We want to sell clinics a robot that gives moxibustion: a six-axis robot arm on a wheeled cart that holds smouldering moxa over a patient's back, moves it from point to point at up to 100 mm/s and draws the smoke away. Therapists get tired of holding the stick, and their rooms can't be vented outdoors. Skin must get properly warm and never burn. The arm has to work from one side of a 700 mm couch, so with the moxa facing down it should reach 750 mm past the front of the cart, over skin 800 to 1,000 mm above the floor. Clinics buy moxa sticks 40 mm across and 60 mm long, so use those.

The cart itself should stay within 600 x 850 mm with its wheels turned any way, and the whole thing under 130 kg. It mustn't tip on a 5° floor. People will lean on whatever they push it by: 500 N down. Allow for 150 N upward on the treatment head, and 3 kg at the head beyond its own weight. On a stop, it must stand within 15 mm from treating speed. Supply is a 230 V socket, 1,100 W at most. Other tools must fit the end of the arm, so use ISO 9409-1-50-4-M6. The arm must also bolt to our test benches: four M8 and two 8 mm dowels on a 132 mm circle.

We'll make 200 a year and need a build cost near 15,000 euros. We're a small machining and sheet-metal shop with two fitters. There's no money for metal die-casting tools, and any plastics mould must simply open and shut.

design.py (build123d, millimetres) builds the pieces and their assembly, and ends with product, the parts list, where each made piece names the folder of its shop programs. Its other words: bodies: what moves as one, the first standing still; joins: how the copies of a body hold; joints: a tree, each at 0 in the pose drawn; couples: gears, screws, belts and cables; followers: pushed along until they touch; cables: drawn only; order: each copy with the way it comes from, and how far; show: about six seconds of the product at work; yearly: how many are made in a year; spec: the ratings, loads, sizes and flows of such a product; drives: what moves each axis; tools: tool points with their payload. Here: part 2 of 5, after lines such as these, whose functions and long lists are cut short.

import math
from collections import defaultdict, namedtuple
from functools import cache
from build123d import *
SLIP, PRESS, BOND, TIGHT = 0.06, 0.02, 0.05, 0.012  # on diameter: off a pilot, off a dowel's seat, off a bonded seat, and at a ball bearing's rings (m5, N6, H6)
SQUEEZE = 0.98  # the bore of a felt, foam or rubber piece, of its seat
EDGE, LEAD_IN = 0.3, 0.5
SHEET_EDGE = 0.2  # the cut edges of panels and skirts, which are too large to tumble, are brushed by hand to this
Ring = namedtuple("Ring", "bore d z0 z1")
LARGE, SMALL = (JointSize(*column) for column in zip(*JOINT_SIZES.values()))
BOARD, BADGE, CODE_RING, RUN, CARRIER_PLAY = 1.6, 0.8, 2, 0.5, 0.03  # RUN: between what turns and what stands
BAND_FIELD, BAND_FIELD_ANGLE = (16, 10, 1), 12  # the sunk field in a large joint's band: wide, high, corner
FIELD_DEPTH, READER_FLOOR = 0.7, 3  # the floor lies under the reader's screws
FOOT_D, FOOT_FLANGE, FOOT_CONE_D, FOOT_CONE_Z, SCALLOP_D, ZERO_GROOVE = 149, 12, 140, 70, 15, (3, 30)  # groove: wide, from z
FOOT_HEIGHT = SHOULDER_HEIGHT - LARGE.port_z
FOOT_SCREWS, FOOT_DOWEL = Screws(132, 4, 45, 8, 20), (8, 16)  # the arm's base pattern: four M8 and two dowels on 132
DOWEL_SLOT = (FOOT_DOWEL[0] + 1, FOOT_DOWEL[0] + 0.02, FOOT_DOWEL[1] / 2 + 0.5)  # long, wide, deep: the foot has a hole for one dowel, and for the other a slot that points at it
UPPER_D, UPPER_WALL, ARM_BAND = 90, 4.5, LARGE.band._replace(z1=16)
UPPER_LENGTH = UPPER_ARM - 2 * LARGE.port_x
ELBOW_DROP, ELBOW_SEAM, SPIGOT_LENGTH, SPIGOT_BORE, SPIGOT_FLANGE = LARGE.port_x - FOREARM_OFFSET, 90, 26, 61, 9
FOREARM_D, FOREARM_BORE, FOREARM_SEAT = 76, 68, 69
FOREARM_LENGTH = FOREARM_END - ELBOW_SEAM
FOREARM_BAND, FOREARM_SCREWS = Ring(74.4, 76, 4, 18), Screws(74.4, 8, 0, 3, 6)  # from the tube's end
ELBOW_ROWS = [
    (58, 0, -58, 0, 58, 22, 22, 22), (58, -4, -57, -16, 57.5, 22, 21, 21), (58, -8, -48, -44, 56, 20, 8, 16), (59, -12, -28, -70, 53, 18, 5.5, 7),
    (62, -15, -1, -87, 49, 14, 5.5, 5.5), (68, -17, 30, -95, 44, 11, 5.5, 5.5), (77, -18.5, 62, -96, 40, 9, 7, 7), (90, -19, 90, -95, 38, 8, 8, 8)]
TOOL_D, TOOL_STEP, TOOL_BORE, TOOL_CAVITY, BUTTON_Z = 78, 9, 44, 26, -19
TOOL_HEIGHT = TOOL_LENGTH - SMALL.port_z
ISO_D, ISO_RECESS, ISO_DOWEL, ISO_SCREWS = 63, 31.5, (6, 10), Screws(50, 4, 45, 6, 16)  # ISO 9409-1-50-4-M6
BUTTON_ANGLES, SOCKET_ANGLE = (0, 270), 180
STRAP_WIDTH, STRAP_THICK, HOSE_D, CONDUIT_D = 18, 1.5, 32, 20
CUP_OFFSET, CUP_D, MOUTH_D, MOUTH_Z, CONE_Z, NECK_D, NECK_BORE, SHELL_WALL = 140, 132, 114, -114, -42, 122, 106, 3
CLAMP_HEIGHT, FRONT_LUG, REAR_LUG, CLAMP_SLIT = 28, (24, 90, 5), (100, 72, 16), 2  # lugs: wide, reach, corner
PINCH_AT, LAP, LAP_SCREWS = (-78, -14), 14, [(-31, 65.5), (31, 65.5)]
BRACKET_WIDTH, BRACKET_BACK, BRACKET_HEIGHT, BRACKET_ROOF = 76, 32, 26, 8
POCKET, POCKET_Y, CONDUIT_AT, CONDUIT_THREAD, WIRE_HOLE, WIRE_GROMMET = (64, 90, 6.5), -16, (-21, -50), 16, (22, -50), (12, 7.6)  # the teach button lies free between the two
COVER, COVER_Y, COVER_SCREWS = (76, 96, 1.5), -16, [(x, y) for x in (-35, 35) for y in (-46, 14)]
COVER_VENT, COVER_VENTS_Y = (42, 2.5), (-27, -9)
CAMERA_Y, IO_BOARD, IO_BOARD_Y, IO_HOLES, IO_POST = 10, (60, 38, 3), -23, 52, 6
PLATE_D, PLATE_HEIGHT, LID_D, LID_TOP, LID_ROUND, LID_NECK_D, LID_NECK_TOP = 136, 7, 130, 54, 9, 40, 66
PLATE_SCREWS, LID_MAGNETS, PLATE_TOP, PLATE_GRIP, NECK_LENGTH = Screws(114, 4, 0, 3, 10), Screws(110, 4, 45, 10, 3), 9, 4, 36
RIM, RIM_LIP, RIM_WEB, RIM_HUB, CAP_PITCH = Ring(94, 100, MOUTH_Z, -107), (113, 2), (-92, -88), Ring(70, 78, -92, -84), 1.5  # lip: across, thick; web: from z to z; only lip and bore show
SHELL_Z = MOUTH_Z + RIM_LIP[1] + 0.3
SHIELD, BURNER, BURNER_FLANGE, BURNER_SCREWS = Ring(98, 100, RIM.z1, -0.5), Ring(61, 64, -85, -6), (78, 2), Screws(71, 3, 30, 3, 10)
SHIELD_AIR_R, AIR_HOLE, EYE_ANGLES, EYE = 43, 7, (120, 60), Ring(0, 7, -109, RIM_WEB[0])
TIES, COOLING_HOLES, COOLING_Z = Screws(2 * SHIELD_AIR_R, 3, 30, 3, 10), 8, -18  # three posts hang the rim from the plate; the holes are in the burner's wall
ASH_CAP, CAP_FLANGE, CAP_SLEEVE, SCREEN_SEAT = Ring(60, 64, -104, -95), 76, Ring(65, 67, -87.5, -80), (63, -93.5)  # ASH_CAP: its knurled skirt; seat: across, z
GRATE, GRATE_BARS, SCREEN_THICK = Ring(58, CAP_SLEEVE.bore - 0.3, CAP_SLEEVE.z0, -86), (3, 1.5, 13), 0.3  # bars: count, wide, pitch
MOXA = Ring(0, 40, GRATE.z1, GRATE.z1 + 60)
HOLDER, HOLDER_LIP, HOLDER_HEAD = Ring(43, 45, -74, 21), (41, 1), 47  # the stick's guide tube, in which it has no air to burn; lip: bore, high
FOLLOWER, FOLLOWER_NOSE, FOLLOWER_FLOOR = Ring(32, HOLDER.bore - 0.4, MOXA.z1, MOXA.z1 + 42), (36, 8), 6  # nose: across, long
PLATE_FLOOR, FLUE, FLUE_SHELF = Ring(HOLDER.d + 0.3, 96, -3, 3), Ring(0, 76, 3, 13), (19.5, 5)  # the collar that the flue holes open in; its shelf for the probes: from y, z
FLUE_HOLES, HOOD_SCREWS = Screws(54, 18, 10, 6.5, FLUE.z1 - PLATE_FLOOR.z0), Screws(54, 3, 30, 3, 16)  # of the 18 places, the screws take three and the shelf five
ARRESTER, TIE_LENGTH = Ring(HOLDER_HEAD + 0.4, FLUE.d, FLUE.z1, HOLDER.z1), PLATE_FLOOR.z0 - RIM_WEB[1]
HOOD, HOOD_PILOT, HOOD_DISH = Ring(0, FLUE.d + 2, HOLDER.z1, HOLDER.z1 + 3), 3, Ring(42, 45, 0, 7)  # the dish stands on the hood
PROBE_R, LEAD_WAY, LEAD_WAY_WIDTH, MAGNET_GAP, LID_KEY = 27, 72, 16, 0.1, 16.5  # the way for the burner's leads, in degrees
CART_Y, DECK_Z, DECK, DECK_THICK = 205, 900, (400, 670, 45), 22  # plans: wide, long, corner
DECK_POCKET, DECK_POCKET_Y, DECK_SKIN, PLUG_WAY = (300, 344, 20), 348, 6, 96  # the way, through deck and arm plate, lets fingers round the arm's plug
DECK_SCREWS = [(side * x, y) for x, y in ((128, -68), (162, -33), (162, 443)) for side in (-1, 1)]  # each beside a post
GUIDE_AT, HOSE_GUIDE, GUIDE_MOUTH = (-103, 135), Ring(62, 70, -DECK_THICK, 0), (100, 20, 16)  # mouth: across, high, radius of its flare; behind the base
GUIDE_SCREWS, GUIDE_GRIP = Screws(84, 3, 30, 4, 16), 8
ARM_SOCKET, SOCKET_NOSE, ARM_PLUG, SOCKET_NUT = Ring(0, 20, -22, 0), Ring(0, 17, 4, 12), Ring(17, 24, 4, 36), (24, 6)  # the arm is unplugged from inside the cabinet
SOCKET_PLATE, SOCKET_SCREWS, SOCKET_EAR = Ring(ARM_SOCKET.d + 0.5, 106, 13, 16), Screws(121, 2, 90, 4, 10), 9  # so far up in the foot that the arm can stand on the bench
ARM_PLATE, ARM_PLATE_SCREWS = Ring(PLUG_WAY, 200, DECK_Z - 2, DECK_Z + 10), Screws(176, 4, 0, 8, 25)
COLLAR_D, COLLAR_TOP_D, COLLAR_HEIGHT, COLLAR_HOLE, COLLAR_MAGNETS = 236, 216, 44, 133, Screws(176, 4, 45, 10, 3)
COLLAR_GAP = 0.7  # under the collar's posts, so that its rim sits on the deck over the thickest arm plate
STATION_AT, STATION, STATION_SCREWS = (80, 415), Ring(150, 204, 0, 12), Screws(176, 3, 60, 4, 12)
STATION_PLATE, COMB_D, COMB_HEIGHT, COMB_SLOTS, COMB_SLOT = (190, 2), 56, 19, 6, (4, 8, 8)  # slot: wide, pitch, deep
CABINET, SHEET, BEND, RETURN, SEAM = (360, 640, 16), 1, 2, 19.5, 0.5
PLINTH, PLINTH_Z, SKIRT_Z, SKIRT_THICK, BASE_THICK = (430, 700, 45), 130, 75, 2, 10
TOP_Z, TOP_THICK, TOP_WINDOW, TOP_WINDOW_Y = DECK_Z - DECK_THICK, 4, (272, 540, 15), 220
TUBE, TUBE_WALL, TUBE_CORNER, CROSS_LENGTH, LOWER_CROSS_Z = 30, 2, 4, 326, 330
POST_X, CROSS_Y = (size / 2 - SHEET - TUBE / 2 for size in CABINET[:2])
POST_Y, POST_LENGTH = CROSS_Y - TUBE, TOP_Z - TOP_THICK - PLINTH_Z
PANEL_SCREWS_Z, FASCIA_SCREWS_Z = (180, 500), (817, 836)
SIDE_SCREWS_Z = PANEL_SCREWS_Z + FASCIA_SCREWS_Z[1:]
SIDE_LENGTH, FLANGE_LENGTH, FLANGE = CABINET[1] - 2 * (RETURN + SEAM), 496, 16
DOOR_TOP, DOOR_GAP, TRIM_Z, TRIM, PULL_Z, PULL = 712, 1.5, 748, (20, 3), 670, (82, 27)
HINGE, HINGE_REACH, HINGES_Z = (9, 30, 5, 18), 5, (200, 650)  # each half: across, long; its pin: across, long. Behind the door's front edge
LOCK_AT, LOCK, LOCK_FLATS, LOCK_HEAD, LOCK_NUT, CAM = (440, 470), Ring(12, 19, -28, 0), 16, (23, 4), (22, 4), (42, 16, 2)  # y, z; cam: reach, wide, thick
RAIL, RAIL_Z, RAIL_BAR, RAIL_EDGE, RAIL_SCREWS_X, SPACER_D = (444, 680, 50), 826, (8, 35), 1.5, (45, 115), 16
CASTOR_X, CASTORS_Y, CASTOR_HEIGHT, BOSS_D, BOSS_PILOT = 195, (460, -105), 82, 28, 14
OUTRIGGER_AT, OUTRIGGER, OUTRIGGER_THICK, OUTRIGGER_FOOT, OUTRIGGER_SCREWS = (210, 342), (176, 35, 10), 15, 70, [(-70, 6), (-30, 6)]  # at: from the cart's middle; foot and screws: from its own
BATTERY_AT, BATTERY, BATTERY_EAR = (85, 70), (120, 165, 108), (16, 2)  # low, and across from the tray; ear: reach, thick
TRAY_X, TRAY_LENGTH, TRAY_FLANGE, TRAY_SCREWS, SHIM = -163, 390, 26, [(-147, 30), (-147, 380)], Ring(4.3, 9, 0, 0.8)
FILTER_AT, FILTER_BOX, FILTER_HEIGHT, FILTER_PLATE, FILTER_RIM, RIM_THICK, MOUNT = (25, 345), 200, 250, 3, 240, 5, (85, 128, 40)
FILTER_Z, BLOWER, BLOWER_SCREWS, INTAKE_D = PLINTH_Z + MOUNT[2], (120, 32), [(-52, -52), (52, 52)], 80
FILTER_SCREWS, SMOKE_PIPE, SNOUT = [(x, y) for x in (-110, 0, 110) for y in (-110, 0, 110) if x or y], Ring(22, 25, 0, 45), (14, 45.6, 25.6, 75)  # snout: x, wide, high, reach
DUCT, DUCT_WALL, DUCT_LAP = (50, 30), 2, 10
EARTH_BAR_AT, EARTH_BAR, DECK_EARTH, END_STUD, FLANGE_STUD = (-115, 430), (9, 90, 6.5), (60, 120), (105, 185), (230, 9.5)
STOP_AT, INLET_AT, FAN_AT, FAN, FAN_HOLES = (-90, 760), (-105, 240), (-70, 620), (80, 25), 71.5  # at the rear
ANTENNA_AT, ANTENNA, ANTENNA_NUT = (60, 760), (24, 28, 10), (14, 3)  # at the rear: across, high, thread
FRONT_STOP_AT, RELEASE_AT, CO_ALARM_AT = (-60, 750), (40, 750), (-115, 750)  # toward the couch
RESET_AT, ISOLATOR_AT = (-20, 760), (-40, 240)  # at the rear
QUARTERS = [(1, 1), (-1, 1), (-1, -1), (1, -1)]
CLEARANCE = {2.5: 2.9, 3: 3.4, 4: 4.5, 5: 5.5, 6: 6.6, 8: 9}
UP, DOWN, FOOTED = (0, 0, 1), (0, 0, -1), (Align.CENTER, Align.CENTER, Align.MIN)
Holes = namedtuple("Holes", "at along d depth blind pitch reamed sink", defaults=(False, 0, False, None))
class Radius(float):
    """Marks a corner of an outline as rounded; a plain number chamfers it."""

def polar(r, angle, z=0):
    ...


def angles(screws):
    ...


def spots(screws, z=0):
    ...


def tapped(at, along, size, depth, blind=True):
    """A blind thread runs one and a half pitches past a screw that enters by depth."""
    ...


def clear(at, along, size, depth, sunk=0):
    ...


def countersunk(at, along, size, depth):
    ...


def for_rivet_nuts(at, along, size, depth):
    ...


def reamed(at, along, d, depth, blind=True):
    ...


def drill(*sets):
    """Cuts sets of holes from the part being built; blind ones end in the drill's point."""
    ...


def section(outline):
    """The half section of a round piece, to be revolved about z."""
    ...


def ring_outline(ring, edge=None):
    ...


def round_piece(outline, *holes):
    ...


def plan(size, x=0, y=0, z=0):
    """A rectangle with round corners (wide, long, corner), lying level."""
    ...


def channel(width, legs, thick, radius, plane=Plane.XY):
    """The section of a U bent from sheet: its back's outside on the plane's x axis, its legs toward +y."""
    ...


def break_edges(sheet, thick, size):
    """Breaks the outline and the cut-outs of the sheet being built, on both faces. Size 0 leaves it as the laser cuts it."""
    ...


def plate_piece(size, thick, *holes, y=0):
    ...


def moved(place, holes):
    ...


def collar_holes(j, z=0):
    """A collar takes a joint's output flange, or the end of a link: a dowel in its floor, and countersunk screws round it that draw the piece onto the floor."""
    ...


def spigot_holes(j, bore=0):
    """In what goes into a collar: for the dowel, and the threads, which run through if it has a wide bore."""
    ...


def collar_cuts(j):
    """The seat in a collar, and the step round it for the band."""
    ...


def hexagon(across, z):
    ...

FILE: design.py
# ------------------------------------------------------------------------------------------------ links
def base_foot_outline():
    z, c, bore = FOOT_HEIGHT, LARGE.collar, LARGE.face_bore
    return [(112, 0), (FOOT_D, 0, LEAD_IN), (FOOT_D, FOOT_FLANGE, 1), (FOOT_CONE_D, FOOT_FLANGE), (LARGE.barrel_d, FOOT_CONE_Z), (LARGE.barrel_d, z + LARGE.band.z0, LEAD_IN), (c.d, z + LARGE.band.z0),
            (c.d, z + c.z1), (c.bore, z + c.z1, LEAD_IN), (c.bore, z + c.z0), (bore, z + c.z0, LEAD_IN), (bore, z - 16), (104, z - 16, Radius(5))]


def base_foot_holes():
    """In the collar, and from below."""
    s, (_, d, depth) = FOOT_SCREWS, DOWEL_SLOT
    return collar_holes(LARGE, FOOT_HEIGHT), [clear(spots(s), UP, s.size, FOOT_FLANGE), reamed([(s.circle / 2, 0, 0)], UP, d, depth),
                                              tapped(spots(SOCKET_SCREWS, SOCKET_PLATE.z1), UP, SOCKET_SCREWS.size, SOCKET_SCREWS.length - SOCKET_PLATE.z1 + SOCKET_PLATE.z0)]


def zero_groove():
    """The ends of its middle line, just off the foot's cone."""
    slope = (FOOT_CONE_D - LARGE.barrel_d) / 2 / (FOOT_CONE_Z - FOOT_FLANGE)
    return [Vector(LARGE.barrel_d / 2 + 0.5 + slope * (FOOT_CONE_Z - z), 0, z) for z in (ZERO_GROOVE[1], FOOT_CONE_Z)]


@cache
def make_base_foot():
    r, (low, high) = ZERO_GROOVE[0] / 2, zero_groove()
    with BuildPart() as foot:
        revolve(section(base_foot_outline()), Axis.Z)
        with BuildSketch():  # pockets for the socket plate's ears
            SlotCenterToCenter(SOCKET_SCREWS.circle, SOCKET_EAR + 1, rotation=SOCKET_SCREWS.first)
        extrude(amount=SOCKET_PLATE.z1, mode=Mode.SUBTRACT)
        with BuildSketch(), Locations((-FOOT_SCREWS.circle / 2, 0)):
            SlotOverall(*DOWEL_SLOT[:2])
        extrude(amount=DOWEL_SLOT[2], mode=Mode.SUBTRACT)
        with Locations(*spots(FOOT_SCREWS, FOOT_FLANGE)):
            Cylinder(SCALLOP_D / 2, FOOT_HEIGHT, align=FOOTED, mode=Mode.SUBTRACT)
        with BuildSketch(Plane((low + high) / 2, x_dir=high - low, z_dir=(0, 1, 0))) as groove:
            SlotCenterToCenter((high - low).length, 2 * r)
            split(bisect_by=Plane.XZ)
        revolve(groove.sketch, Axis(low, high - low), mode=Mode.SUBTRACT)
        drill(*sum(base_foot_holes(), []))
    return foot.part


@cache
def make_socket_plate():
    """Closes the foot and carries the arm's socket; it comes out downward, as far as the leads' loop lets it."""
    p, s = SOCKET_PLATE, SOCKET_SCREWS
    with BuildPart() as plate:
        with BuildSketch(Plane.XY.offset(p.z0)):
            Circle(p.d / 2)
            SlotCenterToCenter(s.circle, SOCKET_EAR, rotation=s.first)
            Circle(p.bore / 2, mode=Mode.SUBTRACT)
        extrude(amount=p.z1 - p.z0)
        drill(clear(spots(s, p.z0), UP, s.size, p.z1 - p.z0))
    return plate.part


def upper_arm_outline():
    c, rim, bore = LARGE.collar, LARGE.collar.bore - SLIP, LARGE.face_bore
    end = [(UPPER_D - 2 * UPPER_WALL, 22), (bore, 14), (bore, c.z0), (rim, c.z0, LEAD_IN), (rim, c.z1 + 1), (UPPER_D, c.z1 + 1 + (c.bore - UPPER_D) / 2)]
    return end + [(d, UPPER_LENGTH - z, *corner) for d, z, *corner in reversed(end)]


UPPER_FAR_END = Pos(0, 0, UPPER_LENGTH) * Rot(180, 0, 0)


def upper_arm_holes():
    """In the shoulder's end and in the elbow's; the dowels lie on the same side."""
    holes = spigot_holes(LARGE, LARGE.face_bore)
    return holes, [moved(UPPER_FAR_END, h) for h in holes]


@cache
def make_upper_arm():
    return round_piece(upper_arm_outline(), *sum(upper_arm_holes(), []))


def arm_band_outline():
    """It is stretched over collar and tube, and rolls back to bare the screws."""
    b, (seat, lip) = ARM_BAND, (round(SQUEEZE * d, 1) for d in (ARM_BAND.bore, UPPER_D))
    return [(seat, b.z0), (b.d, b.z0, Radius(1)), (b.d, b.z1 - 5, Radius(5)), (UPPER_D + 4, b.z1), (lip, b.z1), (lip, b.z1 - 2.5), (UPPER_D + 3, b.z1 - 2.5), (seat, b.z1 - 7, Radius(1.5))]


@cache
def make_arm_band():
    return round_piece(arm_band_outline())


def joint_band(j):
    """Stretched over a collar's screws."""
    return j.band._replace(bore=round(SQUEEZE * j.band.bore, 1))


@cache
def make_joint_band():
    b, place = joint_band(LARGE), Rot(0, 0, BAND_FIELD_ANGLE) * Plane.YZ.location
    with BuildPart() as field:
        revolve(section(ring_outline(b._replace(bore=b.d - 2 * FIELD_DEPTH, d=b.d + 1))), Axis.Z)
        extrude(place * plan(BAND_FIELD, y=(b.z0 + b.z1) / 2), b.d, mode=Mode.INTERSECT)
    with BuildPart() as band:
        revolve(section(ring_outline(b)), Axis.Z)
        add(field.part, mode=Mode.SUBTRACT)
    return band.part


@cache
def make_band(ring):
    return round_piece(ring_outline(ring))


@cache
def elbow_body(room=False):
    """The elbow's skin, or the room in it, lofted through oval sections that fan round the bend."""
    ovals = []
    for xi, zi, xo, zo, half, inner, outer, flank in ELBOW_ROWS:
        a, b = Vector(xi, 0, zi), Vector(xo, 0, zo)
        way = (a - b).normalized()
        if room:
            a, b, half = a - way * inner, b + way * outer, half - flank
        ovals.append(Wire([Edge.make_ellipse((a - b).length / 2, half, Plane((a + b) / 2, x_dir=way, z_dir=Vector(0, 1, 0).cross(way)))]))
    return Solid.make_loft(ovals)


ELBOW_SPIGOT = Pos(ELBOW_SEAM, 0, -ELBOW_DROP) * Rot(0, 90, 0)  # z along the forearm
CROSS_PIN, CROSS_PIN_Z = (4, 8), SPIGOT_LENGTH / 2  # clocks the bonded tube, on its far side


def elbow_spigot_outline():
    return [(FOREARM_D - 2 * ELBOW_ROWS[-1][-1], 0), (FOREARM_SEAT - 2 * BOND, 0), (FOREARM_SEAT - 2 * BOND, SPIGOT_LENGTH, 1), (FOREARM_D - 2 * ELBOW_ROWS[-1][-1], SPIGOT_LENGTH)]


def cross_pin_hole(d):
    return reamed([(d / 2, 0, CROSS_PIN_Z)], (-1, 0, 0), CROSS_PIN[0], 6, False)


@cache
def make_elbow():
    with BuildPart() as elbow:
        add(elbow_body())
        add(elbow_body(room=True), mode=Mode.SUBTRACT)
        revolve(ELBOW_SPIGOT * section(elbow_spigot_outline()), Axis(ELBOW_SPIGOT.position, (1, 0, 0)))
        revolve(section(ring_outline(LARGE.collar._replace(z0=0))), Axis.Z)
        for cut in collar_cuts(LARGE):
            revolve(section(cut), Axis.Z, mode=Mode.SUBTRACT)
        drill(*collar_holes(LARGE), moved(ELBOW_SPIGOT, cross_pin_hole(FOREARM_SEAT)))
    return elbow.part


def forearm_outline():
    b, end, seat = FOREARM_BAND, FOREARM_LENGTH, SPIGOT_LENGTH + 1
    return [(FOREARM_SEAT, 0, LEAD_IN), (FOREARM_D, 0, EDGE), (FOREARM_D, end - b.z1), (b.bore, end - b.z1), (b.bore, end - b.z0), (FOREARM_D, end - b.z0), (FOREARM_D, end, EDGE),
            (FOREARM_SEAT, end, LEAD_IN), (FOREARM_SEAT, end - seat), (FOREARM_BORE, end - seat - 1), (FOREARM_BORE, seat + 1), (FOREARM_SEAT, seat)]


FOREARM_SCREWS_Z = (FOREARM_BAND.z0 + FOREARM_BAND.z1) / 2


def forearm_holes():
    s = FOREARM_SCREWS
    return [cross_pin_hole(FOREARM_D)] + [countersunk([polar(s.circle / 2, a, FOREARM_LENGTH - FOREARM_SCREWS_Z)], polar(-1, a), s.size, 4) for a in angles(s)]


@cache
def make_forearm():
    return round_piece(forearm_outline(), *forearm_holes())


def wrist_spigot_outline():
    c, rim, seat, top = SMALL.collar, SMALL.collar.bore - SLIP, FOREARM_SEAT - SLIP, SPIGOT_FLANGE + SPIGOT_LENGTH
    return [(SMALL.face_bore, c.z0, LEAD_IN), (rim, c.z0, LEAD_IN), (rim, SMALL.band.z1), (SMALL.port_d, SMALL.band.z1, EDGE), (FOREARM_D, SPIGOT_FLANGE), (seat, SPIGOT_FLANGE), (seat, top, 1),
            (SPIGOT_BORE, top, EDGE), (SPIGOT_BORE, SPIGOT_FLANGE + 3), (SMALL.face_bore, c.z1)]


def wrist_spigot_holes():
    """For the wrist's collar, and for the forearm."""
    return (spigot_holes(SMALL, SMALL.face_bore),
            [tapped([polar(FOREARM_SEAT / 2, a, SPIGOT_FLANGE + FOREARM_SCREWS_Z)], polar(-1, a), FOREARM_SCREWS.size, 5, False) for a in angles(FOREARM_SCREWS)])


@cache
def make_wrist_spigot():
    return round_piece(wrist_spigot_outline(), *sum(wrist_spigot_holes(), []))


def tool_flange_outline():
    face, c = -TOOL_HEIGHT, SMALL.collar
    return [(0, face + 5), (ISO_RECESS, face + 5), (ISO_RECESS, face, LEAD_IN), (ISO_D, face, LEAD_IN), (ISO_D, face + TOOL_STEP), (TOOL_D, face + TOOL_STEP, 1.5), (TOOL_D, SMALL.band.z0),
            (c.d, SMALL.band.z0), (c.d, c.z1), (c.bore, c.z1, LEAD_IN), (c.bore, c.z0), (TOOL_BORE, c.z0, LEAD_IN), (TOOL_BORE, -TOOL_CAVITY), (0, -TOOL_CAVITY)]


def tool_flange_holes():
    """Toward the wrist, toward the tool, and for two teach buttons and the tool socket."""
    s, face, wall = ISO_SCREWS, -TOOL_HEIGHT, (TOOL_D - TOOL_BORE) / 2 + 1.5
    side = lambda angle, d, pitch, sink: Holes([polar(TOOL_D / 2, angle, BUTTON_Z)], polar(-1, angle), d, wall, pitch=pitch, sink=(sink, 3))
    return (collar_holes(SMALL), [tapped(spots(s, face), UP, s.size, s.length - BRACKET_ROOF), reamed([(0, s.circle / 2, face)], UP, ISO_DOWEL[0], ISO_DOWEL[1] / 2)],
            [side(angle, 10, 1, 14) for angle in BUTTON_ANGLES] + [side(SOCKET_ANGLE, 8, 1, 12)])


@cache
def make_tool_flange():
    return round_piece(tool_flange_outline(), *sum(tool_flange_holes(), []))


@cache
def make_panel_part(thread, head, height, length, bore=0):
    """A round part that screws in from the front: a button, a socket, a conduit fitting."""
    return round_piece([(bore, -length), (thread, -length, LEAD_IN), (thread, 0), (head, 0), (head, height, 0.8), (bore, height)])


def strapped(strap):
    """Where the conduit and the hose lie on a link, in that link's section."""
    return [polar(-(strap.tube_d + d) / 2 - 0.2, angle)[:2] for d, angle in ((CONDUIT_D, strap.conduit_angle), (HOSE_D, strap.hose_angle))]


def belt(circles):
    """The taut outline round circles (x, y, r), given anticlockwise."""
    spans = []
    for (x0, y0, r0), (x1, y1, r1) in zip(circles, circles[1:] + circles[:1]):
        spans.append(math.degrees(math.atan2(y1 - y0, x1 - x0) - math.acos((r0 - r1) / math.hypot(x1 - x0, y1 - y0))))
    on = lambda k, angle: Vector(circles[k][:2]) + Vector(polar(circles[k][2], angle))
    edges = []
    for k, (arrive, leave) in enumerate(zip(spans[-1:] + spans, spans)):
        edges += [Edge.make_three_point_arc(on(k, arrive), on(k, arrive + (leave - arrive) % 360 / 2), on(k, leave)), Edge.make_line(on(k, leave), on((k + 1) % len(circles), leave))]
    return Face(Wire(edges))


@cache
def make_strap(strap):
    conduit, hose = strapped(strap)
    circles = lambda more: [(0, 0, strap.tube_d / 2 + more), (*conduit, CONDUIT_D / 2 + 0.2 + more), (*hose, HOSE_D / 2 + 0.2 + more)]
    with BuildPart() as piece:
        extrude(belt(circles(STRAP_THICK)), STRAP_WIDTH / 2, both=True)
        extrude(belt(circles(0)), STRAP_WIDTH, both=True, mode=Mode.SUBTRACT)
    return piece.part


# ------------------------------------------------------------------------------------------------ head
def lap_plan(play, corner):
    """Where the bracket lies under the clamp, round the cup's axis: all behind the clamp's ring."""
    with BuildSketch() as sketch:
        Rectangle(BRACKET_WIDTH + play, CUP_OFFSET + BRACKET_BACK, align=(Align.CENTER, Align.MIN))
        Circle(CUP_D / 2 + 0.2 - play, mode=Mode.SUBTRACT)
        fillet(sketch.vertices(), corner)
    return sketch.sketch


def clamp_plan():
    with BuildSketch() as sketch:
        Circle(CUP_D / 2)
        for (wide, reach, corner), way in ((FRONT_LUG, -1), (REAR_LUG, 1)):
            with Locations((0, way * reach / 2)):
                RectangleRounded(wide, reach, corner)
        fillet([v for v in sketch.vertices() if abs(math.hypot(v.X, v.Y) - CUP_D / 2) < 0.01 and abs(v.Y) > 1], 6.5)
    return sketch.sketch


def clamp_holes():
    """For the bracket, and the pinch screw's two halves."""
    half, jaw = FRONT_LUG[0] / 2, (FRONT_LUG[0] - CLAMP_SLIT) / 2
    return [tapped([(x, y, -LAP) for x, y in LAP_SCREWS], UP, 5, 7.5), clear([(-half, *PINCH_AT)], (1, 0, 0), 5, jaw, 5.5), tapped([(half, *PINCH_AT)], (-1, 0, 0), 5, jaw, False)]


@cache
def make_cup_clamp():
    with BuildPart() as clamp:
        extrude(clamp_plan(), -CLAMP_HEIGHT)
        Cylinder(NECK_D / 2, 3 * CLAMP_HEIGHT, mode=Mode.SUBTRACT)
        extrude(Pos(0, 0, -LAP) * lap_plan(0.2, 3.2), -CLAMP_HEIGHT, mode=Mode.SUBTRACT)
        Box(CLAMP_SLIT, 2 * FRONT_LUG[1], 3 * CLAMP_HEIGHT, align=(Align.CENTER, Align.MAX, Align.CENTER), mode=Mode.SUBTRACT)
        drill(*clamp_holes())
    return clamp.part


BRACKET_STEP, TOOL_PILOT = REAR_LUG[1] + 0.2 - CUP_OFFSET, 4


def bracket_holes():
    """From above and from below."""
    s = ISO_SCREWS
    return ([clear(spots(s), DOWN, s.size, BRACKET_ROOF), reamed([(0, s.circle / 2, 0)], DOWN, ISO_DOWEL[0] + 0.02, BRACKET_ROOF, False),
             Holes([(*CONDUIT_AT, 0)], DOWN, CONDUIT_THREAD, BRACKET_ROOF, pitch=1.5), Holes([(*WIRE_HOLE, 0)], DOWN, WIRE_GROMMET[0], BRACKET_ROOF)],
            [clear([(x, y - CUP_OFFSET, -BRACKET_HEIGHT) for x, y in LAP_SCREWS], UP, 5, BRACKET_HEIGHT - LAP, 5.5),
             tapped([(x, y, -BRACKET_HEIGHT) for x, y in COVER_SCREWS], UP, 3, 6 - COVER[2])])


@cache
def make_head_bracket():
    with BuildPart() as bracket:
        extrude(Pos(0, -CUP_OFFSET) * lap_plan(0, 3.5), -BRACKET_HEIGHT)
        with Locations((0, BRACKET_STEP, -LAP)):
            Box(2 * BRACKET_WIDTH, CUP_D, CLAMP_HEIGHT, align=(Align.CENTER, Align.MAX, Align.MIN), mode=Mode.SUBTRACT)
        Cylinder((ISO_RECESS - SLIP) / 2, TOOL_PILOT, align=FOOTED)
        chamfer(bracket.edges().sort_by(Axis.Z)[-1], EDGE)
        extrude(plan(POCKET, y=POCKET_Y, z=-BRACKET_ROOF), -BRACKET_HEIGHT, mode=Mode.SUBTRACT)
        drill(*sum(bracket_holes(), []))
    return bracket.part


CAMERA, CAMERA_WINDOW, CAMERA_HOLES = (50, 22, 2), (34, 14, 3), 43
CAMERA_SCREWS = [(x * CAMERA_HOLES / 2, CAMERA_Y) for x in (-1, 1)]
IO_SCREWS = [(x * IO_HOLES / 2, 0) for x in (-1, 1)]


@cache
def make_sensor_cover():
    thick = COVER[2]
    with BuildPart() as cover:
        extrude(plan((*COVER[:2], 3.5), y=COVER_Y), thick)
        extrude(plan(CAMERA_WINDOW, y=CAMERA_Y), thick, mode=Mode.SUBTRACT)
        with BuildSketch(), Locations(*[(0, y) for y in COVER_VENTS_Y]):
            SlotOverall(*COVER_VENT)
        extrude(amount=thick, mode=Mode.SUBTRACT)
        drill(clear([(x, y, 0) for x, y in COVER_SCREWS], UP, 3, thick), clear([(x, y, 0) for x, y in CAMERA_SCREWS] + [(x, IO_BOARD_Y, 0) for x, _ in IO_SCREWS], UP, 2.5, thick))
    return cover.part


@cache
def make_camera():
    with BuildPart() as camera:
        extrude(plan(CAMERA), 10.5)
        with GridLocations(18, 0, 2, 1):
            Cylinder(4.5, 1, align=(Align.CENTER, Align.CENTER, Align.MAX))
        drill(Holes([(x * CAMERA_HOLES / 2, 0, 0) for x in (-1, 1)], UP, 2.5, 5))
    return camera.part


@cache
def make_io_board():
    return plate_piece(IO_BOARD, BOARD, Holes([(x, y, 0) for x, y in IO_SCREWS], UP, 2.7, BOARD))


def cup_neck_outline():
    spigot = CUP_D - 2 * SHELL_WALL - 0.3
    return [(NECK_BORE, 0, LEAD_IN), (NECK_D, 0, LEAD_IN), (NECK_D, -CLAMP_HEIGHT), (spigot, -CLAMP_HEIGHT), (spigot, -NECK_LENGTH, LEAD_IN), (NECK_D - 5, -NECK_LENGTH, EDGE),
            (NECK_D - 5, -12), (NECK_BORE, -12, EDGE)]


def cup_neck_holes():
    return [tapped(spots(PLATE_SCREWS), DOWN, PLATE_SCREWS.size, PLATE_SCREWS.length - PLATE_GRIP)]


@cache
def make_cup_neck():
    return round_piece(cup_neck_outline(), *cup_neck_holes())


@cache
def make_cup_shell():
    ledge, wall, draft, bore = SHELL_Z + SHELL_WALL, 2 * SHELL_WALL, 0.3, RIM.d + 0.4
    return round_piece([(CUP_D - wall, -CLAMP_HEIGHT), (CUP_D, -CLAMP_HEIGHT), (CUP_D - draft, CONE_Z, Radius(60)), (MOUTH_D, SHELL_Z, Radius(1)), (bore, SHELL_Z), (bore + 0.1, ledge),
                        (MOUTH_D - wall + 0.7, ledge, Radius(1)), (CUP_D - wall - draft, CONE_Z, Radius(57))])


def mouth_rim_outline(thread=RIM_HUB.bore):
    """It carries the ash cap clear of the hot burner, and the air that is drawn through its web keeps both cool. Its lip lies under the shell, so that nothing over the patient hangs on glue."""
    (lip, thick), spigot, (under, top) = RIM_LIP, SHIELD.bore - 0.4, RIM_WEB
    return [(RIM.bore, RIM.z0, 1.5), (lip, RIM.z0, Radius(1)), (lip, RIM.z0 + thick, EDGE), (RIM.d, RIM.z0 + thick), (RIM.d, RIM.z1, EDGE), (spigot, RIM.z1), (spigot, top, LEAD_IN), (RIM_HUB.d, top),
            (RIM_HUB.d, RIM_HUB.z1, EDGE), (thread, RIM_HUB.z1), (thread, under), (RIM.bore, under)]


def mouth_rim_holes():
    """For the air, for the two sensors that watch the skin, and for the posts' screws."""
    under, top = RIM_WEB
    at = lambda turns: [polar(SHIELD_AIR_R, a, under) for a in turns]
    return [Holes(at(a for a in range(0, 360, 30) if a not in (*EYE_ANGLES, *angles(TIES))), UP, AIR_HOLE, top - under), tapped(at(EYE_ANGLES), UP, 6, top - under, False),
            clear(spots(TIES, under), UP, TIES.size, top - under)]


@cache
def make_mouth_rim():
    return round_piece(mouth_rim_outline(), *mouth_rim_holes())


@cache
def make_eye():
    return round_piece([(0, EYE.z0 - EYE.z1), (EYE.d, EYE.z0 - EYE.z1, LEAD_IN), (EYE.d, 0), (6, 0), (6, 8, LEAD_IN), (0, 8)])


def burner_plate_outline():
    f, spigot, pilot = PLATE_FLOOR, SHIELD.bore - 0.4, LID_D - 2 * SHELL_WALL - 0.5
    return [(f.bore, f.z0, EDGE), (spigot, f.z0, LEAD_IN), (spigot, 0), (PLATE_D, 0, 1), (PLATE_D, PLATE_HEIGHT, 1), (pilot, PLATE_HEIGHT), (pilot, PLATE_TOP, LEAD_IN),
            (FLUE.d, PLATE_TOP), (FLUE.d, FLUE.z1, EDGE), (f.bore, FLUE.z1, EDGE)]


GUTTER = Ring(FLUE.d, PLATE_FLOOR.d, PLATE_FLOOR.z1, PLATE_TOP)
# The igniter ends beside the moxa's tip: angle, thick, long
PROBES = {"Flue probe": (68, 3, 30), "Igniter": (90, 4, FLUE_SHELF[1] - MOXA.z0 - 2), "Thermal fuse": (112, 5, 18)}
PROBE_SPOTS = {name: polar(PROBE_R, probe[0], FLUE_SHELF[1]) for name, probe in PROBES.items()}
# Both look out of the mouth, 5 behind its edge, and their fields of 110 degrees take in the skin on the cup's axis from a gap of 25 on
EYES = {name: polar(SHIELD_AIR_R, angle, EYE.z1) for name, angle in zip(("Skin thermometer", "Range sensor"), EYE_ANGLES)}


def burner_plate_holes():
    """From above and from below. All flue holes open in the collar's top, under the arrester; the gutter's few holes are closed by grommets and studs."""
    f, (shelf_y, shelf_z) = PLATE_FLOOR, FLUE_SHELF
    flues = [at for at, angle in zip(spots(FLUE_HOLES, FLUE.z1), angles(FLUE_HOLES)) if angle not in angles(HOOD_SCREWS) and at[1] < shelf_y - FLUE_HOLES.size]
    return ([clear(spots(PLATE_SCREWS, PLATE_TOP), DOWN, 3, PLATE_TOP, PLATE_TOP - PLATE_GRIP), Holes(spots(LID_MAGNETS, PLATE_HEIGHT), DOWN, LID_MAGNETS.size + 0.1, LID_MAGNETS.length, True),
             tapped(spots(HOOD_SCREWS, FLUE.z1), DOWN, 3, HOOD_SCREWS.length - HOOD.z1 + FLUE.z1), tapped(list(PROBE_SPOTS.values()), DOWN, 6, shelf_z - f.z0, False), Holes(flues, DOWN, FLUE_HOLES.size, FLUE_HOLES.length),
             tapped(spots(TIES, f.z1), DOWN, TIES.size, f.z1 - f.z0, False), Holes([(x, y, f.z1) for x, y, _ in EYES.values()], DOWN, AIR_HOLE, f.z1 - f.z0)],
            [tapped(spots(BURNER_SCREWS, f.z0), UP, 3, BURNER_SCREWS.length - BURNER_FLANGE[1] - f.z0 + BURNER.z1)])


@cache
def make_burner_plate():
    """Tar that runs off lid and hood stays in its gutter, which is wiped out. The leads leave by a channel under the lid's rim, bedded in silicone.
    The lid's magnet posts key into four notches: it lies flush only where its magnets hold."""
    with BuildPart() as plate:
        revolve(section(burner_plate_outline()), Axis.Z)
        revolve(section(ring_outline(GUTTER)), Axis.Z, mode=Mode.SUBTRACT)
        with BuildSketch(Plane.XY.offset(FLUE_SHELF[1])):
            Circle(SHIELD_AIR_R)
            split(bisect_by=Plane.XZ.offset(-FLUE_SHELF[0]), keep=Keep.BOTTOM)
        extrude(amount=FLUE.z1, mode=Mode.SUBTRACT)
        with Locations(Rot(0, 0, LEAD_WAY) * Pos(SHIELD_AIR_R, 0, PLATE_FLOOR.z1)):
            Box(PLATE_D, LEAD_WAY_WIDTH, PLATE_TOP, align=(Align.MIN, Align.CENTER, Align.MIN), mode=Mode.SUBTRACT)
        with Locations(*spots(LID_MAGNETS, PLATE_HEIGHT)):
            Cylinder(LID_KEY / 2, PLATE_TOP, align=FOOTED, mode=Mode.SUBTRACT)
        drill(*sum(burner_plate_holes(), []))
    return plate.part


def burner_outline():
    b, (flange, thick) = BURNER, BURNER_FLANGE
    return [(b.bore, b.z0), (b.d, b.z0, 0.7), (b.d, b.z1 - thick), (flange, b.z1 - thick, EDGE), (flange, b.z1, EDGE), (b.bore, b.z1, EDGE)]


def burner_holes(thick=BURNER_FLANGE[1], z=BURNER.z1):
    return [clear(spots(BURNER_SCREWS, z), DOWN, 3, thick)]


def cooling_holes():
    """The air that has passed between burner and shield joins the smoke here, under the arrester."""
    return [Holes([polar(BURNER.d / 2, k * 360 / COOLING_HOLES, COOLING_Z)], polar(-1, k * 360 / COOLING_HOLES), AIR_HOLE, 2.5) for k in range(COOLING_HOLES)]


@cache
def make_burner():
    return round_piece(burner_outline(), *burner_holes(), *cooling_holes())


@cache
def make_burner_washer():
    return round_piece(ring_outline(Ring(BURNER.bore, BURNER_FLANGE[0], BURNER.z1, PLATE_FLOOR.z0)), *burner_holes(PLATE_FLOOR.z0 - BURNER.z1, PLATE_FLOOR.z0))


CAP_RELIEF = Ring(RIM_HUB.bore - 1.4 * CAP_PITCH, RIM_HUB.bore, RIM_HUB.z0, RIM_HUB.z0 + 2.5)

def ash_cap_outline():
    c, s, (seat, floor) = ASH_CAP, CAP_SLEEVE, SCREEN_SEAT
    return [(c.bore, c.z0, LEAD_IN), (c.d, c.z0, LEAD_IN), (c.d, c.z1), (CAP_FLANGE, c.z1, LEAD_IN), (CAP_FLANGE, RIM_HUB.z0, EDGE), (RIM_HUB.bore, RIM_HUB.z0), (RIM_HUB.bore, RIM_HUB.z1, 1),
            (s.d, RIM_HUB.z1), (s.d, s.z1, EDGE), (s.bore, s.z1, EDGE), (s.bore, s.z0), (seat, s.z0), (seat, floor), (c.bore, floor)]


@cache
def make_ash_cap():
    """An open ring with seats for screen and grate, which laps over the burner's end. It is turned by its knurled skirt; a new stick stands on its grate, and goes in with it."""
    with BuildPart() as cap:
        revolve(section(ash_cap_outline()), Axis.Z)
        revolve(section(ring_outline(CAP_RELIEF)), Axis.Z, mode=Mode.SUBTRACT)
    return cap.part


ASH_SCREEN = Ring(0, SCREEN_SEAT[0] - 0.4, SCREEN_SEAT[1], SCREEN_SEAT[1] + SCREEN_THICK)


@cache
def make_grate():
    """The follower's weight breaks the ash off on its bars."""
    count, wide, pitch = GRATE_BARS
    with BuildPart() as grate:
        with BuildSketch(Plane.XY.offset(GRATE.z0)):
            Circle(GRATE.d / 2)
            Circle(GRATE.bore / 2, mode=Mode.SUBTRACT)
            with GridLocations(pitch, 0, count, 1):
                Rectangle(wide, GRATE.d)
            Circle(GRATE.d / 2, mode=Mode.INTERSECT)
        extrude(amount=GRATE.z1 - GRATE.z0)
    return grate.part


def moxa_holder_outline():
    """Its head is clamped between plate and hood, and its lip stops the follower."""
    h, (lip, high) = HOLDER, HOLDER_LIP
    return [(lip, h.z0, LEAD_IN), (h.d, h.z0, LEAD_IN), (h.d, FLUE.z1), (HOLDER_HEAD, FLUE.z1), (HOLDER_HEAD, h.z1, EDGE), (h.bore, h.z1, LEAD_IN), (h.bore, h.z0 + high), (lip, h.z0 + high)]


@cache
def make_moxa_holder():
    return round_piece(moxa_holder_outline())


FOLLOWER_STEP = FOLLOWER.z0 + FOLLOWER_NOSE[1]
FEED = [FOLLOWER.z1 - HOOD.z0 + HOOD_PILOT, FOLLOWER_STEP - HOLDER.z0 - HOLDER_LIP[1]]


def follower_outline():
    """Its nose passes the guide tube's lip, and follows the stick to a stub of 5."""
    f, nose, floor = FOLLOWER, FOLLOWER_NOSE[0], FOLLOWER.z0 + FOLLOWER_FLOOR
    return [(0, f.z0), (nose, f.z0, LEAD_IN), (nose, FOLLOWER_STEP), (f.d, FOLLOWER_STEP, EDGE), (f.d, f.z1, LEAD_IN), (f.bore, f.z1, EDGE), (f.bore, floor), (0, floor)]


@cache
def make_follower():
    return round_piece(follower_outline())


def hood_outline():
    """It shuts the guide tube and turns the smoke out through the arrester; its dish catches the tar that drips from the hose."""
    h, dish, pilot, under, top = HOOD, HOOD_DISH, HOLDER.bore - 0.2, HOOD.z0 - HOOD_PILOT, HOOD.z1 + HOOD_DISH.z1
    return [(0, under), (pilot, under, LEAD_IN), (pilot, h.z0), (h.d, h.z0, EDGE), (h.d, h.z1, 1), (dish.d, h.z1), (dish.d, top, EDGE), (dish.bore, top, EDGE), (dish.bore, h.z1), (0, h.z1)]


def hood_holes(ring=HOOD):
    return [clear(spots(HOOD_SCREWS, ring.z1), DOWN, HOOD_SCREWS.size, ring.z1 - ring.z0)]


@cache
def make_hood():
    return round_piece(hood_outline(), *hood_holes())


@cache
def make_arrester():
    return round_piece(ring_outline(ARRESTER), *hood_holes(ARRESTER))


@cache
def make_moxa():
    return round_piece(ring_outline(MOXA, 1))


@cache
def make_probe(d, length):
    return round_piece([(0, -length), (d, -length, 1), (d, -7), (6, -6), (6, 0), (7.5, 0), (7.5, 7, LEAD_IN), (0, 7)])


def magnet_posts(magnets, z0, z1, roof):
    """Adds posts that are hollow up to roof, each with a magnet's seat in its foot, to the moulding being built."""
    r = magnets.size / 2
    with Locations(*spots(magnets, z0)):
        Cone(r + 2.8, r + 3.2, z1 - z0, align=FOOTED)
        Cone(r - 0.4, r - 0.8, roof - z0, align=FOOTED, mode=Mode.SUBTRACT)
    drill(Holes(spots(magnets, z0), UP, magnets.size + 0.2, magnets.length))


@cache
def make_cup_lid():
    """The hose's cuff is bonded into the neck."""
    wall, under, top_d = 2 * SHELL_WALL, LID_TOP - SHELL_WALL, LID_D - 1.5
    skin = [(LID_D, PLATE_HEIGHT), (top_d, LID_TOP, Radius(LID_ROUND)), (LID_NECK_D + 1, LID_TOP, Radius(4)), (LID_NECK_D - 2, LID_NECK_TOP, Radius(1))]
    with BuildPart() as lid:
        revolve(section([(LID_D - wall, PLATE_HEIGHT, LEAD_IN), *skin, (HOSE_D + 0.5, LID_NECK_TOP, LEAD_IN), (HOSE_D + 0.2, LID_TOP), (SMOKE_PIPE.d, LID_TOP), (SMOKE_PIPE.d + 0.2, under),
                         (top_d - wall, under, Radius(LID_ROUND - SHELL_WALL))]), Axis.Z)
        magnet_posts(LID_MAGNETS, PLATE_HEIGHT + MAGNET_GAP, under + 1, under - 2)
        revolve(section([(0, PLATE_HEIGHT), *skin, (0, LID_NECK_TOP)]), Axis.Z, mode=Mode.INTERSECT)
    return lid.part


# ------------------------------------------------------------------------------------------------ cart: frame and deck
FILTER_MOUNTS = [(FILTER_AT[0] + x * MOUNT[0], FILTER_AT[1] + y * MOUNT[1]) for x, y in QUARTERS]
CASTORS = [(x * CASTOR_X, CASTORS_Y[y < 0]) for x, y in QUARTERS]
OUTRIGGER_THREADS = [(x * (OUTRIGGER_AT[0] + a), CART_Y + y * (OUTRIGGER_AT[1] - b)) for x, y in QUARTERS for a, b in OUTRIGGER_SCREWS]
BATTERY_SCREWS = [(x * (BATTERY[0] / 2 - 20), y * (BATTERY[1] + BATTERY_EAR[0]) / 2) for x, y in QUARTERS]
EARTH_BAR_ENDS = [(0, side * (EARTH_BAR[1] / 2 - 5), 0) for side in (-1, 1)]
EARTH_SCREWS = [(EARTH_BAR_AT[0] + x, EARTH_BAR_AT[1] + y) for x, y, _ in EARTH_BAR_ENDS]


def base_plate_holes():
    """For the castors' bosses, and the threads."""
    at = lambda points: [(x, y, BASE_THICK) for x, y in points]
    return ([Holes(at(CASTORS), DOWN, BOSS_PILOT, BASE_THICK, sink=(BOSS_PILOT + 2 * LEAD_IN, 0))],
            [tapped(at(FILTER_MOUNTS), DOWN, 6, BASE_THICK, False), tapped(at(TRAY_SCREWS + EARTH_SCREWS), DOWN, 4, BASE_THICK, False),
             tapped(at([(BATTERY_AT[0] + x, BATTERY_AT[1] + y) for x, y in BATTERY_SCREWS]), DOWN, 5, BASE_THICK, False),
             tapped(at(OUTRIGGER_THREADS), DOWN, 8, BASE_THICK, False)])


@cache
def make_base_plate():
    wide, long, corner = PLINTH
    return plate_piece((wide - 2 * SKIRT_THICK, long - 2 * SKIRT_THICK, corner - SKIRT_THICK), BASE_THICK, *sum(base_plate_holes(), []), y=CART_Y)


@cache
def make_skirt(edge=SHEET_EDGE):
    wide, long, corner = PLINTH
    with BuildPart() as skirt:
        extrude(channel(long, wide / 2 - 0.25, SKIRT_THICK, corner - SKIRT_THICK), PLINTH_Z - SKIRT_Z)
        break_edges(skirt, SKIRT_THICK, edge)
    return skirt.part


BOSS_HEIGHT, STEM = PLINTH_Z - BASE_THICK - CASTOR_HEIGHT, (12, 18)


def castor_boss_outline():
    return [(0, 0), (BOSS_D, 0, 1), (BOSS_D, BOSS_HEIGHT, LEAD_IN), (BOSS_PILOT - 0.6, BOSS_HEIGHT), (BOSS_PILOT - 0.6, BOSS_HEIGHT + BASE_THICK, LEAD_IN), (0, BOSS_HEIGHT + BASE_THICK)]


def castor_boss_holes():
    return [tapped([(0, 0, 0)], UP, *STEM)]


@cache
def make_castor_boss():
    return round_piece(castor_boss_outline(), *castor_boss_holes())


def box_tube(length, *holes):
    with BuildPart() as tube:
        extrude(plan((TUBE, TUBE, TUBE_CORNER)), length)
        extrude(plan((TUBE - 2 * TUBE_WALL, TUBE - 2 * TUBE_WALL, TUBE_CORNER - TUBE_WALL)), length, mode=Mode.SUBTRACT)
        drill(*holes)
    return tube.part


def post_holes():
    """For the panels' rivet nuts: one post serves all four corners."""
    at = lambda heights: [(TUBE / 2, 0, z - PLINTH_Z) for z in heights]
    return [for_rivet_nuts(at(PANEL_SCREWS_Z + FASCIA_SCREWS_Z), (-1, 0, 0), 4, TUBE_WALL + 0.5)]


@cache
def make_post():
    return box_tube(POST_LENGTH, *post_holes())


RAIL_SCREWS = [side * x for side in (-1, 1) for x in RAIL_SCREWS_X]


def cross_tube_holes():
    return [for_rivet_nuts([(0, TUBE / 2, CROSS_LENGTH / 2 + x) for x in RAIL_SCREWS], (0, -1, 0), 6, TUBE_WALL + 0.5)]


@cache
def make_cross_tube():
    return box_tube(CROSS_LENGTH, *cross_tube_holes())


def top_plate_holes():
    return [tapped([(x, y, 0) for x, y in TRAY_SCREWS], UP, 4, TOP_THICK, False)]


@cache
def make_top_plate():
    with BuildPart() as plate:
        extrude(plan((2 * POST_X + TUBE - 0.6, 2 * CROSS_Y + TUBE - 0.6, CABINET[2] - 1), y=CART_Y), TOP_THICK)
        extrude(plan(TOP_WINDOW, y=TOP_WINDOW_Y), TOP_THICK, mode=Mode.SUBTRACT)
        drill(clear([(x, y, 0) for x, y in DECK_SCREWS], UP, 8, TOP_THICK), *top_plate_holes())
    return plate.part


STATION_SPOTS = [(STATION_AT[0] + x, STATION_AT[1] + y) for x, y, _ in spots(STATION_SCREWS)]
ARM_PLATE_SUNK = DECK_Z - ARM_PLATE.z0


def deck_holes():
    """From above and from below."""
    top, seat = DECK_THICK, DECK_THICK - ARM_PLATE_SUNK
    return ([tapped(spots(ARM_PLATE_SCREWS, seat), DOWN, 8, seat, False),
             clear([(x, y, top) for x, y in STATION_SPOTS], DOWN, 4, DECK_SKIN), clear([(*STATION_AT, top)], DOWN, 6, DECK_SKIN)],
            [tapped([(x, y, 0) for x, y in DECK_SCREWS], UP, 8, 16 - TOP_THICK), tapped([(*DECK_EARTH, 0)], UP, 4, 7),
             clear([(GUIDE_AT[0] + x, GUIDE_AT[1] + y, 0) for x, y, _ in spots(GUIDE_SCREWS)], UP, GUIDE_SCREWS.size, top, top - GUIDE_GRIP)])


DECK_WAYS = [(0, 0, PLUG_WAY), (*GUIDE_AT, HOSE_GUIDE.d)]


@cache
def make_deck():
    with BuildPart() as deck:
        extrude(plan(DECK, y=CART_Y), DECK_THICK)
        chamfer(deck.edges().group_by(Axis.Z)[-1], 1.5)
        chamfer(deck.edges().group_by(Axis.Z)[0], LEAD_IN)
        extrude(plan(DECK_POCKET, y=DECK_POCKET_Y), DECK_THICK - DECK_SKIN, mode=Mode.SUBTRACT)
        drill(Holes([(0, 0, DECK_THICK)], DOWN, ARM_PLATE.d + 1, ARM_PLATE_SUNK), *[Holes([(x, y, 0)], UP, d, DECK_THICK) for x, y, d in DECK_WAYS], *sum(deck_holes(), []))
    return deck.part


def arm_plate_holes():
    top, thick = ARM_PLATE.z1, ARM_PLATE.z1 - ARM_PLATE.z0
    return [clear(spots(ARM_PLATE_SCREWS, top), DOWN, 8, thick), tapped(spots(FOOT_SCREWS, top), DOWN, 8, thick, False),
            reamed([(x * FOOT_SCREWS.circle / 2, 0, top) for x in (-1, 1)], DOWN, FOOT_DOWEL[0] - PRESS, thick, False)]


@cache
def make_arm_plate():
    return round_piece(ring_outline(ARM_PLATE), *arm_plate_holes())


def make_arm_socket():
    s, nose = ARM_SOCKET, SOCKET_NOSE
    return round_piece([(0, s.z0), (s.d, s.z0, 1), (s.d, 0), (s.d + 6, 0), (s.d + 6, nose.z0, LEAD_IN), (nose.d, nose.z0), (nose.d, nose.z1, LEAD_IN), (0, nose.z1)])


def make_arm_plug():
    p, floor = ARM_PLUG, SOCKET_NOSE.z1 + 2
    return round_piece([(p.bore, p.z0), (p.d, p.z0, LEAD_IN), (p.d, floor + 6, 1), (p.bore, floor + 6), (p.bore, p.z1, 1), (0, p.z1), (0, floor), (p.bore, floor)])


@cache
def make_ring_nut(size, across, thick):
    """The thin nut behind a socket, a lock or an antenna."""
    with BuildPart() as nut:
        extrude(hexagon(across, 0), thick)
        drill(Holes([(0, 0, 0)], UP, size, thick))
    return nut.part


@cache
def make_collar():
    """Hides the arm's bolts; four magnets hold it to the arm plate. Their epoxy sets with the collar on the deck, so each finds its own height on the plate."""
    top, wall = COLLAR_HEIGHT, 2 * SHELL_WALL
    with BuildPart() as collar:
        revolve(section([(COLLAR_D - wall, 0), (COLLAR_D, 0), (COLLAR_D - 0.4, 8, Radius(20)), (COLLAR_TOP_D, top, Radius(4.5)), (COLLAR_HOLE, top), (COLLAR_HOLE + 0.2, top - SHELL_WALL),
                         (COLLAR_TOP_D - 0.75 * wall, top - SHELL_WALL, Radius(1.5)), (COLLAR_D - wall - 0.4, 7.6, Radius(17))]), Axis.Z)
        magnet_posts(COLLAR_MAGNETS, ARM_PLATE.z1 - DECK_Z + COLLAR_GAP, top - SHELL_WALL + 1, top - SHELL_WALL)
        roots = collar.edges().filter_by(GeomType.CIRCLE).filter_by(lambda e: e.radius < COLLAR_MAGNETS.size and abs(e.arc_center.Z - top + SHELL_WALL) < 0.01)
        fillet(roots, SHELL_WALL / 2)  # round and in each post
    return collar.part


def station_ring_outline():
    s, (plate, thick) = STATION, STATION_PLATE
    return [(s.bore, thick), (plate + 0.6, thick), (plate + 0.6, 0), (s.d, 0, LEAD_IN), (s.d, s.z1, Radius(7)), (s.bore, s.z1, 3)]


def station_ring_holes():
    return [tapped(spots(STATION_SCREWS, STATION_PLATE[1]), UP, 4, STATION_SCREWS.length - DECK_SKIN - STATION_PLATE[1])]


@cache
def make_station_ring():
    """The cup parks in it with its mouth on the steel floor, which smothers the ember; the comb then stands in the ash cap, 1.5 under the screen.
    Every few minutes of a treatment the arm comes here, 8 off centre and with the blower paused, and taps the cap's skirt on the comb: the ash falls through the screen."""
    return round_piece(station_ring_outline(), *station_ring_holes())


@cache
def make_station_plate():
    d, thick = STATION_PLATE
    return round_piece(ring_outline(Ring(CLEARANCE[6], d, 0, thick)), clear(spots(STATION_SCREWS), UP, 4, thick))


def ash_comb_outline():
    return ring_outline(Ring(0, COMB_D, 0, COMB_HEIGHT), 1)


def ash_comb_holes():
    return [tapped([(0, 0, 0)], UP, 6, 6)]


@cache
def make_ash_comb():
    wide, pitch, deep = COMB_SLOT
    with BuildPart() as comb:
        revolve(section(ash_comb_outline()), Axis.Z)
        with Locations((0, 0, COMB_HEIGHT - deep)), GridLocations(pitch, 0, COMB_SLOTS, 1):
            Box(wide, 2 * COMB_D, 2 * deep, align=FOOTED, mode=Mode.SUBTRACT)
        drill(*ash_comb_holes())
    return comb.part


@cache
def make_grommet(hole, loom, length, lip=3):
    return round_piece([(loom + 0.4, -length), (hole, -length, 1), (hole, 0), (hole + 2 * lip, 0), (hole + 2 * lip, 3, Radius(lip * 2 / 3)), (loom + 0.4, 3, 1)])


def hose_guide_outline():
    """A trumpet in which hose and conduit slide as the base turns. It stands proud of the deck, so that nothing spilt runs in."""
    g, (flange, high, flare) = HOSE_GUIDE, GUIDE_MOUTH
    return [(g.bore, g.z0, Radius(3)), (g.d - 0.2, g.z0, LEAD_IN), (g.d - 0.2, 0), (flange, 0), (flange, high, Radius(2)), (g.bore, high, Radius(flare))]


def hose_guide_holes():
    return [tapped(spots(GUIDE_SCREWS), UP, GUIDE_SCREWS.size, GUIDE_SCREWS.length - GUIDE_GRIP)]


@cache
def make_hose_guide():
    return round_piece(hose_guide_outline(), *hose_guide_holes())


# ------------------------------------------------------------------------------------------------ cart: panels and rail
# A panel's outside is y = 0, its flanges point to +y, x runs along it from its middle, and z is the height above the floor.
INWARD, PANEL_Z0, PANEL_Z1 = (0, 1, 0), PLINTH_Z + SEAM, TOP_Z - SEAM
INLET, INLET_HOLES, STOP_HOLE = (28, 48, 1), 40, 22.3  # IEC 60320 C14 module


def slots(x, z, length, count, width=4, pitch=8):
    """Cuts a grille from the panel being built."""
    with BuildSketch(Plane.XZ) as sketch:
        with Locations((x, z)), GridLocations(0, pitch, 1, count):
            SlotOverall(length, width)
    extrude(sketch.sketch, 2 * SHEET, both=True, mode=Mode.SUBTRACT)


def cut_out(size, x, z):
    extrude(Plane.XZ * plan(size, x, z), 2 * SHEET, both=True, mode=Mode.SUBTRACT)


def fan_spots():
    return [(FAN_AT[0] + a * FAN_HOLES / 2, FAN_AT[1] + b * FAN_HOLES / 2) for a, b in QUARTERS]


def end_sheet():
    extrude(Pos(0, 0, PANEL_Z0) * channel(CABINET[0], RETURN, SHEET, CABINET[2] - SHEET), PANEL_Z1 - PANEL_Z0)
    drill(Holes([(x, 0, RAIL_Z) for x in RAIL_SCREWS] + [(x, 0, LOWER_CROSS_Z) for x in RAIL_SCREWS[1::2]], INWARD, 7, SHEET), Holes([(END_STUD[0], 0, END_STUD[1])], INWARD, 4, SHEET))


@cache
def make_front_panel(edge=SHEET_EDGE):
    with BuildPart() as panel:
        end_sheet()
        drill(Holes([(x, 0, z) for x, z in (FRONT_STOP_AT, RELEASE_AT, CO_ALARM_AT)], INWARD, STOP_HOLE, SHEET))
        break_edges(panel, SHEET, edge)
    return panel.part


@cache
def make_rear_panel(edge=SHEET_EDGE):
    with BuildPart() as panel:
        end_sheet()
        cut_out(INLET, -INLET_AT[0], INLET_AT[1])
        slots(-FAN_AT[0], FAN_AT[1], 60, 8)
        slots(-FILTER_AT[0] - SNOUT[0], FILTER_Z - BLOWER[1] / 2, DUCT[0] - 2 * DUCT_WALL, 4, pitch=7)
        drill(Holes([(-x, 0, z) for x, z in (STOP_AT, RESET_AT, ISOLATOR_AT)], INWARD, STOP_HOLE, SHEET), Holes([(-ANTENNA_AT[0], 0, ANTENNA_AT[1])], INWARD, ANTENNA[2] + 0.3, SHEET),
              clear([(-x, 0, z) for x, z in fan_spots()], INWARD, 4, SHEET),
              clear([(-INLET_AT[0] + side * INLET_HOLES / 2, 0, INLET_AT[1]) for side in (-1, 1)], INWARD, 3, SHEET))
        break_edges(panel, SHEET, edge)
    return panel.part


def side_sheet(z0, z1, rear=1, top_flange=False, length=SIDE_LENGTH):
    """A flat side whose flanges lie between the posts; the lower one takes the earth stud, toward the rear, or on the door toward its hinges."""
    high, clear_of_bend = z1 - z0 + 50 * (not top_flange), BEND + SHEET
    extrude(channel(high, FLANGE, SHEET, BEND, Plane((0, 0, z0 + high / 2), UP, (-1, 0, 0))), FLANGE_LENGTH / 2, both=True)
    with Locations((0, 0, z1)):
        Box(2 * SIDE_LENGTH, 4 * FLANGE, 100, align=FOOTED, mode=Mode.SUBTRACT)
    with Locations((0, 0, z0 + clear_of_bend + SEAM)):
        Box(length, SHEET, z1 - z0 - (clear_of_bend + SEAM) * (1 + top_flange), align=(Align.CENTER, Align.MIN, Align.MIN))
    wing = (length - FLANGE_LENGTH) / 2 - SHEET  # a relief slit parts it from the flanges
    with Locations(*[(side * (length - wing) / 2, 0, z0) for side in (-1, 1)]):
        Box(wing, SHEET, z1 - z0, align=(Align.CENTER, Align.MIN, Align.MIN))
    drill(Holes([(rear * FLANGE_STUD[0], FLANGE_STUD[1], z0)], UP, 4, SHEET))


def side_holes(heights):
    return Holes([(side * POST_Y, 0, z) for side in (-1, 1) for z in heights], INWARD, 5, SHEET)


@cache
def make_side_panel(edge=SHEET_EDGE):
    with BuildPart() as panel:
        side_sheet(PANEL_Z0, PANEL_Z1, rear=-1)
        drill(side_holes(SIDE_SCREWS_Z))
        for x in (195, -195):
            slots(x, 300, 70, 12)
        break_edges(panel, SHEET, edge)
    return panel.part


@cache
def make_fascia(edge=SHEET_EDGE):
    with BuildPart() as panel:
        side_sheet(DOOR_TOP + DOOR_GAP, PANEL_Z1)
        drill(side_holes(FASCIA_SCREWS_Z))
        break_edges(panel, SHEET, edge)
    return panel.part


PULL_BODY = (PULL[0] - 8, PULL[1] - 7, 3)


def double_d(play=0):
    """The section of the lock's body."""
    with BuildSketch() as sketch:
        Circle((LOCK.d + play) / 2)
        Rectangle(LOCK_FLATS + play, 2 * LOCK.d, mode=Mode.INTERSECT)
    return sketch.sketch


@cache
def make_door(edge=SHEET_EDGE):
    with BuildPart() as panel:
        side_sheet(PLINTH_Z + DOOR_GAP, DOOR_TOP, rear=-1, top_flange=True, length=SIDE_LENGTH - 2 * (DOOR_GAP - SEAM))
        cut_out(PULL_BODY, 0, PULL_Z)
        extrude(Plane.XZ * Pos(LOCK_AT[0] - CART_Y, LOCK_AT[1]) * double_d(0.3), 2 * SHEET, both=True, mode=Mode.SUBTRACT)
        break_edges(panel, SHEET, edge)
    return panel.part


@cache
def make_hinge_half(upper):
    """A drop-shaped barrel, welded on by its edge. The lower half carries the pin."""
    across, long, pin, reach = HINGE
    with BuildPart() as half:
        with BuildSketch():
            Circle(across / 2)
            Rectangle(HINGE_REACH, 3, align=(Align.MIN, Align.CENTER))
        extrude(amount=long if upper else -long)
        if upper:
            Cylinder(pin / 2 + 0.1, reach + 1, align=FOOTED, mode=Mode.SUBTRACT)
        else:
            Cylinder(pin / 2, reach, align=FOOTED)
    return half.part


CAM_Z = -SHEET - TUBE  # the cam reaches behind the rear post


def make_lock_body():
    with BuildPart() as body:
        extrude(double_d(), LOCK.z0)
        Cylinder(LOCK_HEAD[0] / 2, LOCK_HEAD[1], align=FOOTED)
        drill(Holes([(0, 0, LOCK_HEAD[1])], DOWN, LOCK.bore, LOCK_HEAD[1] - LOCK.z0), Holes([(0, 0, LOCK_HEAD[1])], DOWN, LOCK.bore + 2.1, 2.05))
    return body.part


def make_lock_plug():
    core, face = LOCK.bore - 0.1, LOCK_HEAD[1]
    with BuildPart() as plug:
        revolve(section([(0, CAM_Z), (core + 2, CAM_Z), (core + 2, LOCK.z0 - 0.05), (core, LOCK.z0 - 0.05), (core, face - 2), (core + 2, face - 2), (core + 2, face), (0, face)]), Axis.Z)
        extrude(plan((8, 8, 1), z=CAM_Z), 0.2 - CAM[2])
        extrude(plan((1.6, 8, 0.3), z=face), -20, mode=Mode.SUBTRACT)
        drill(Holes([(0, 0, CAM_Z - CAM[2])], UP, 5, 10))
    return plug.part
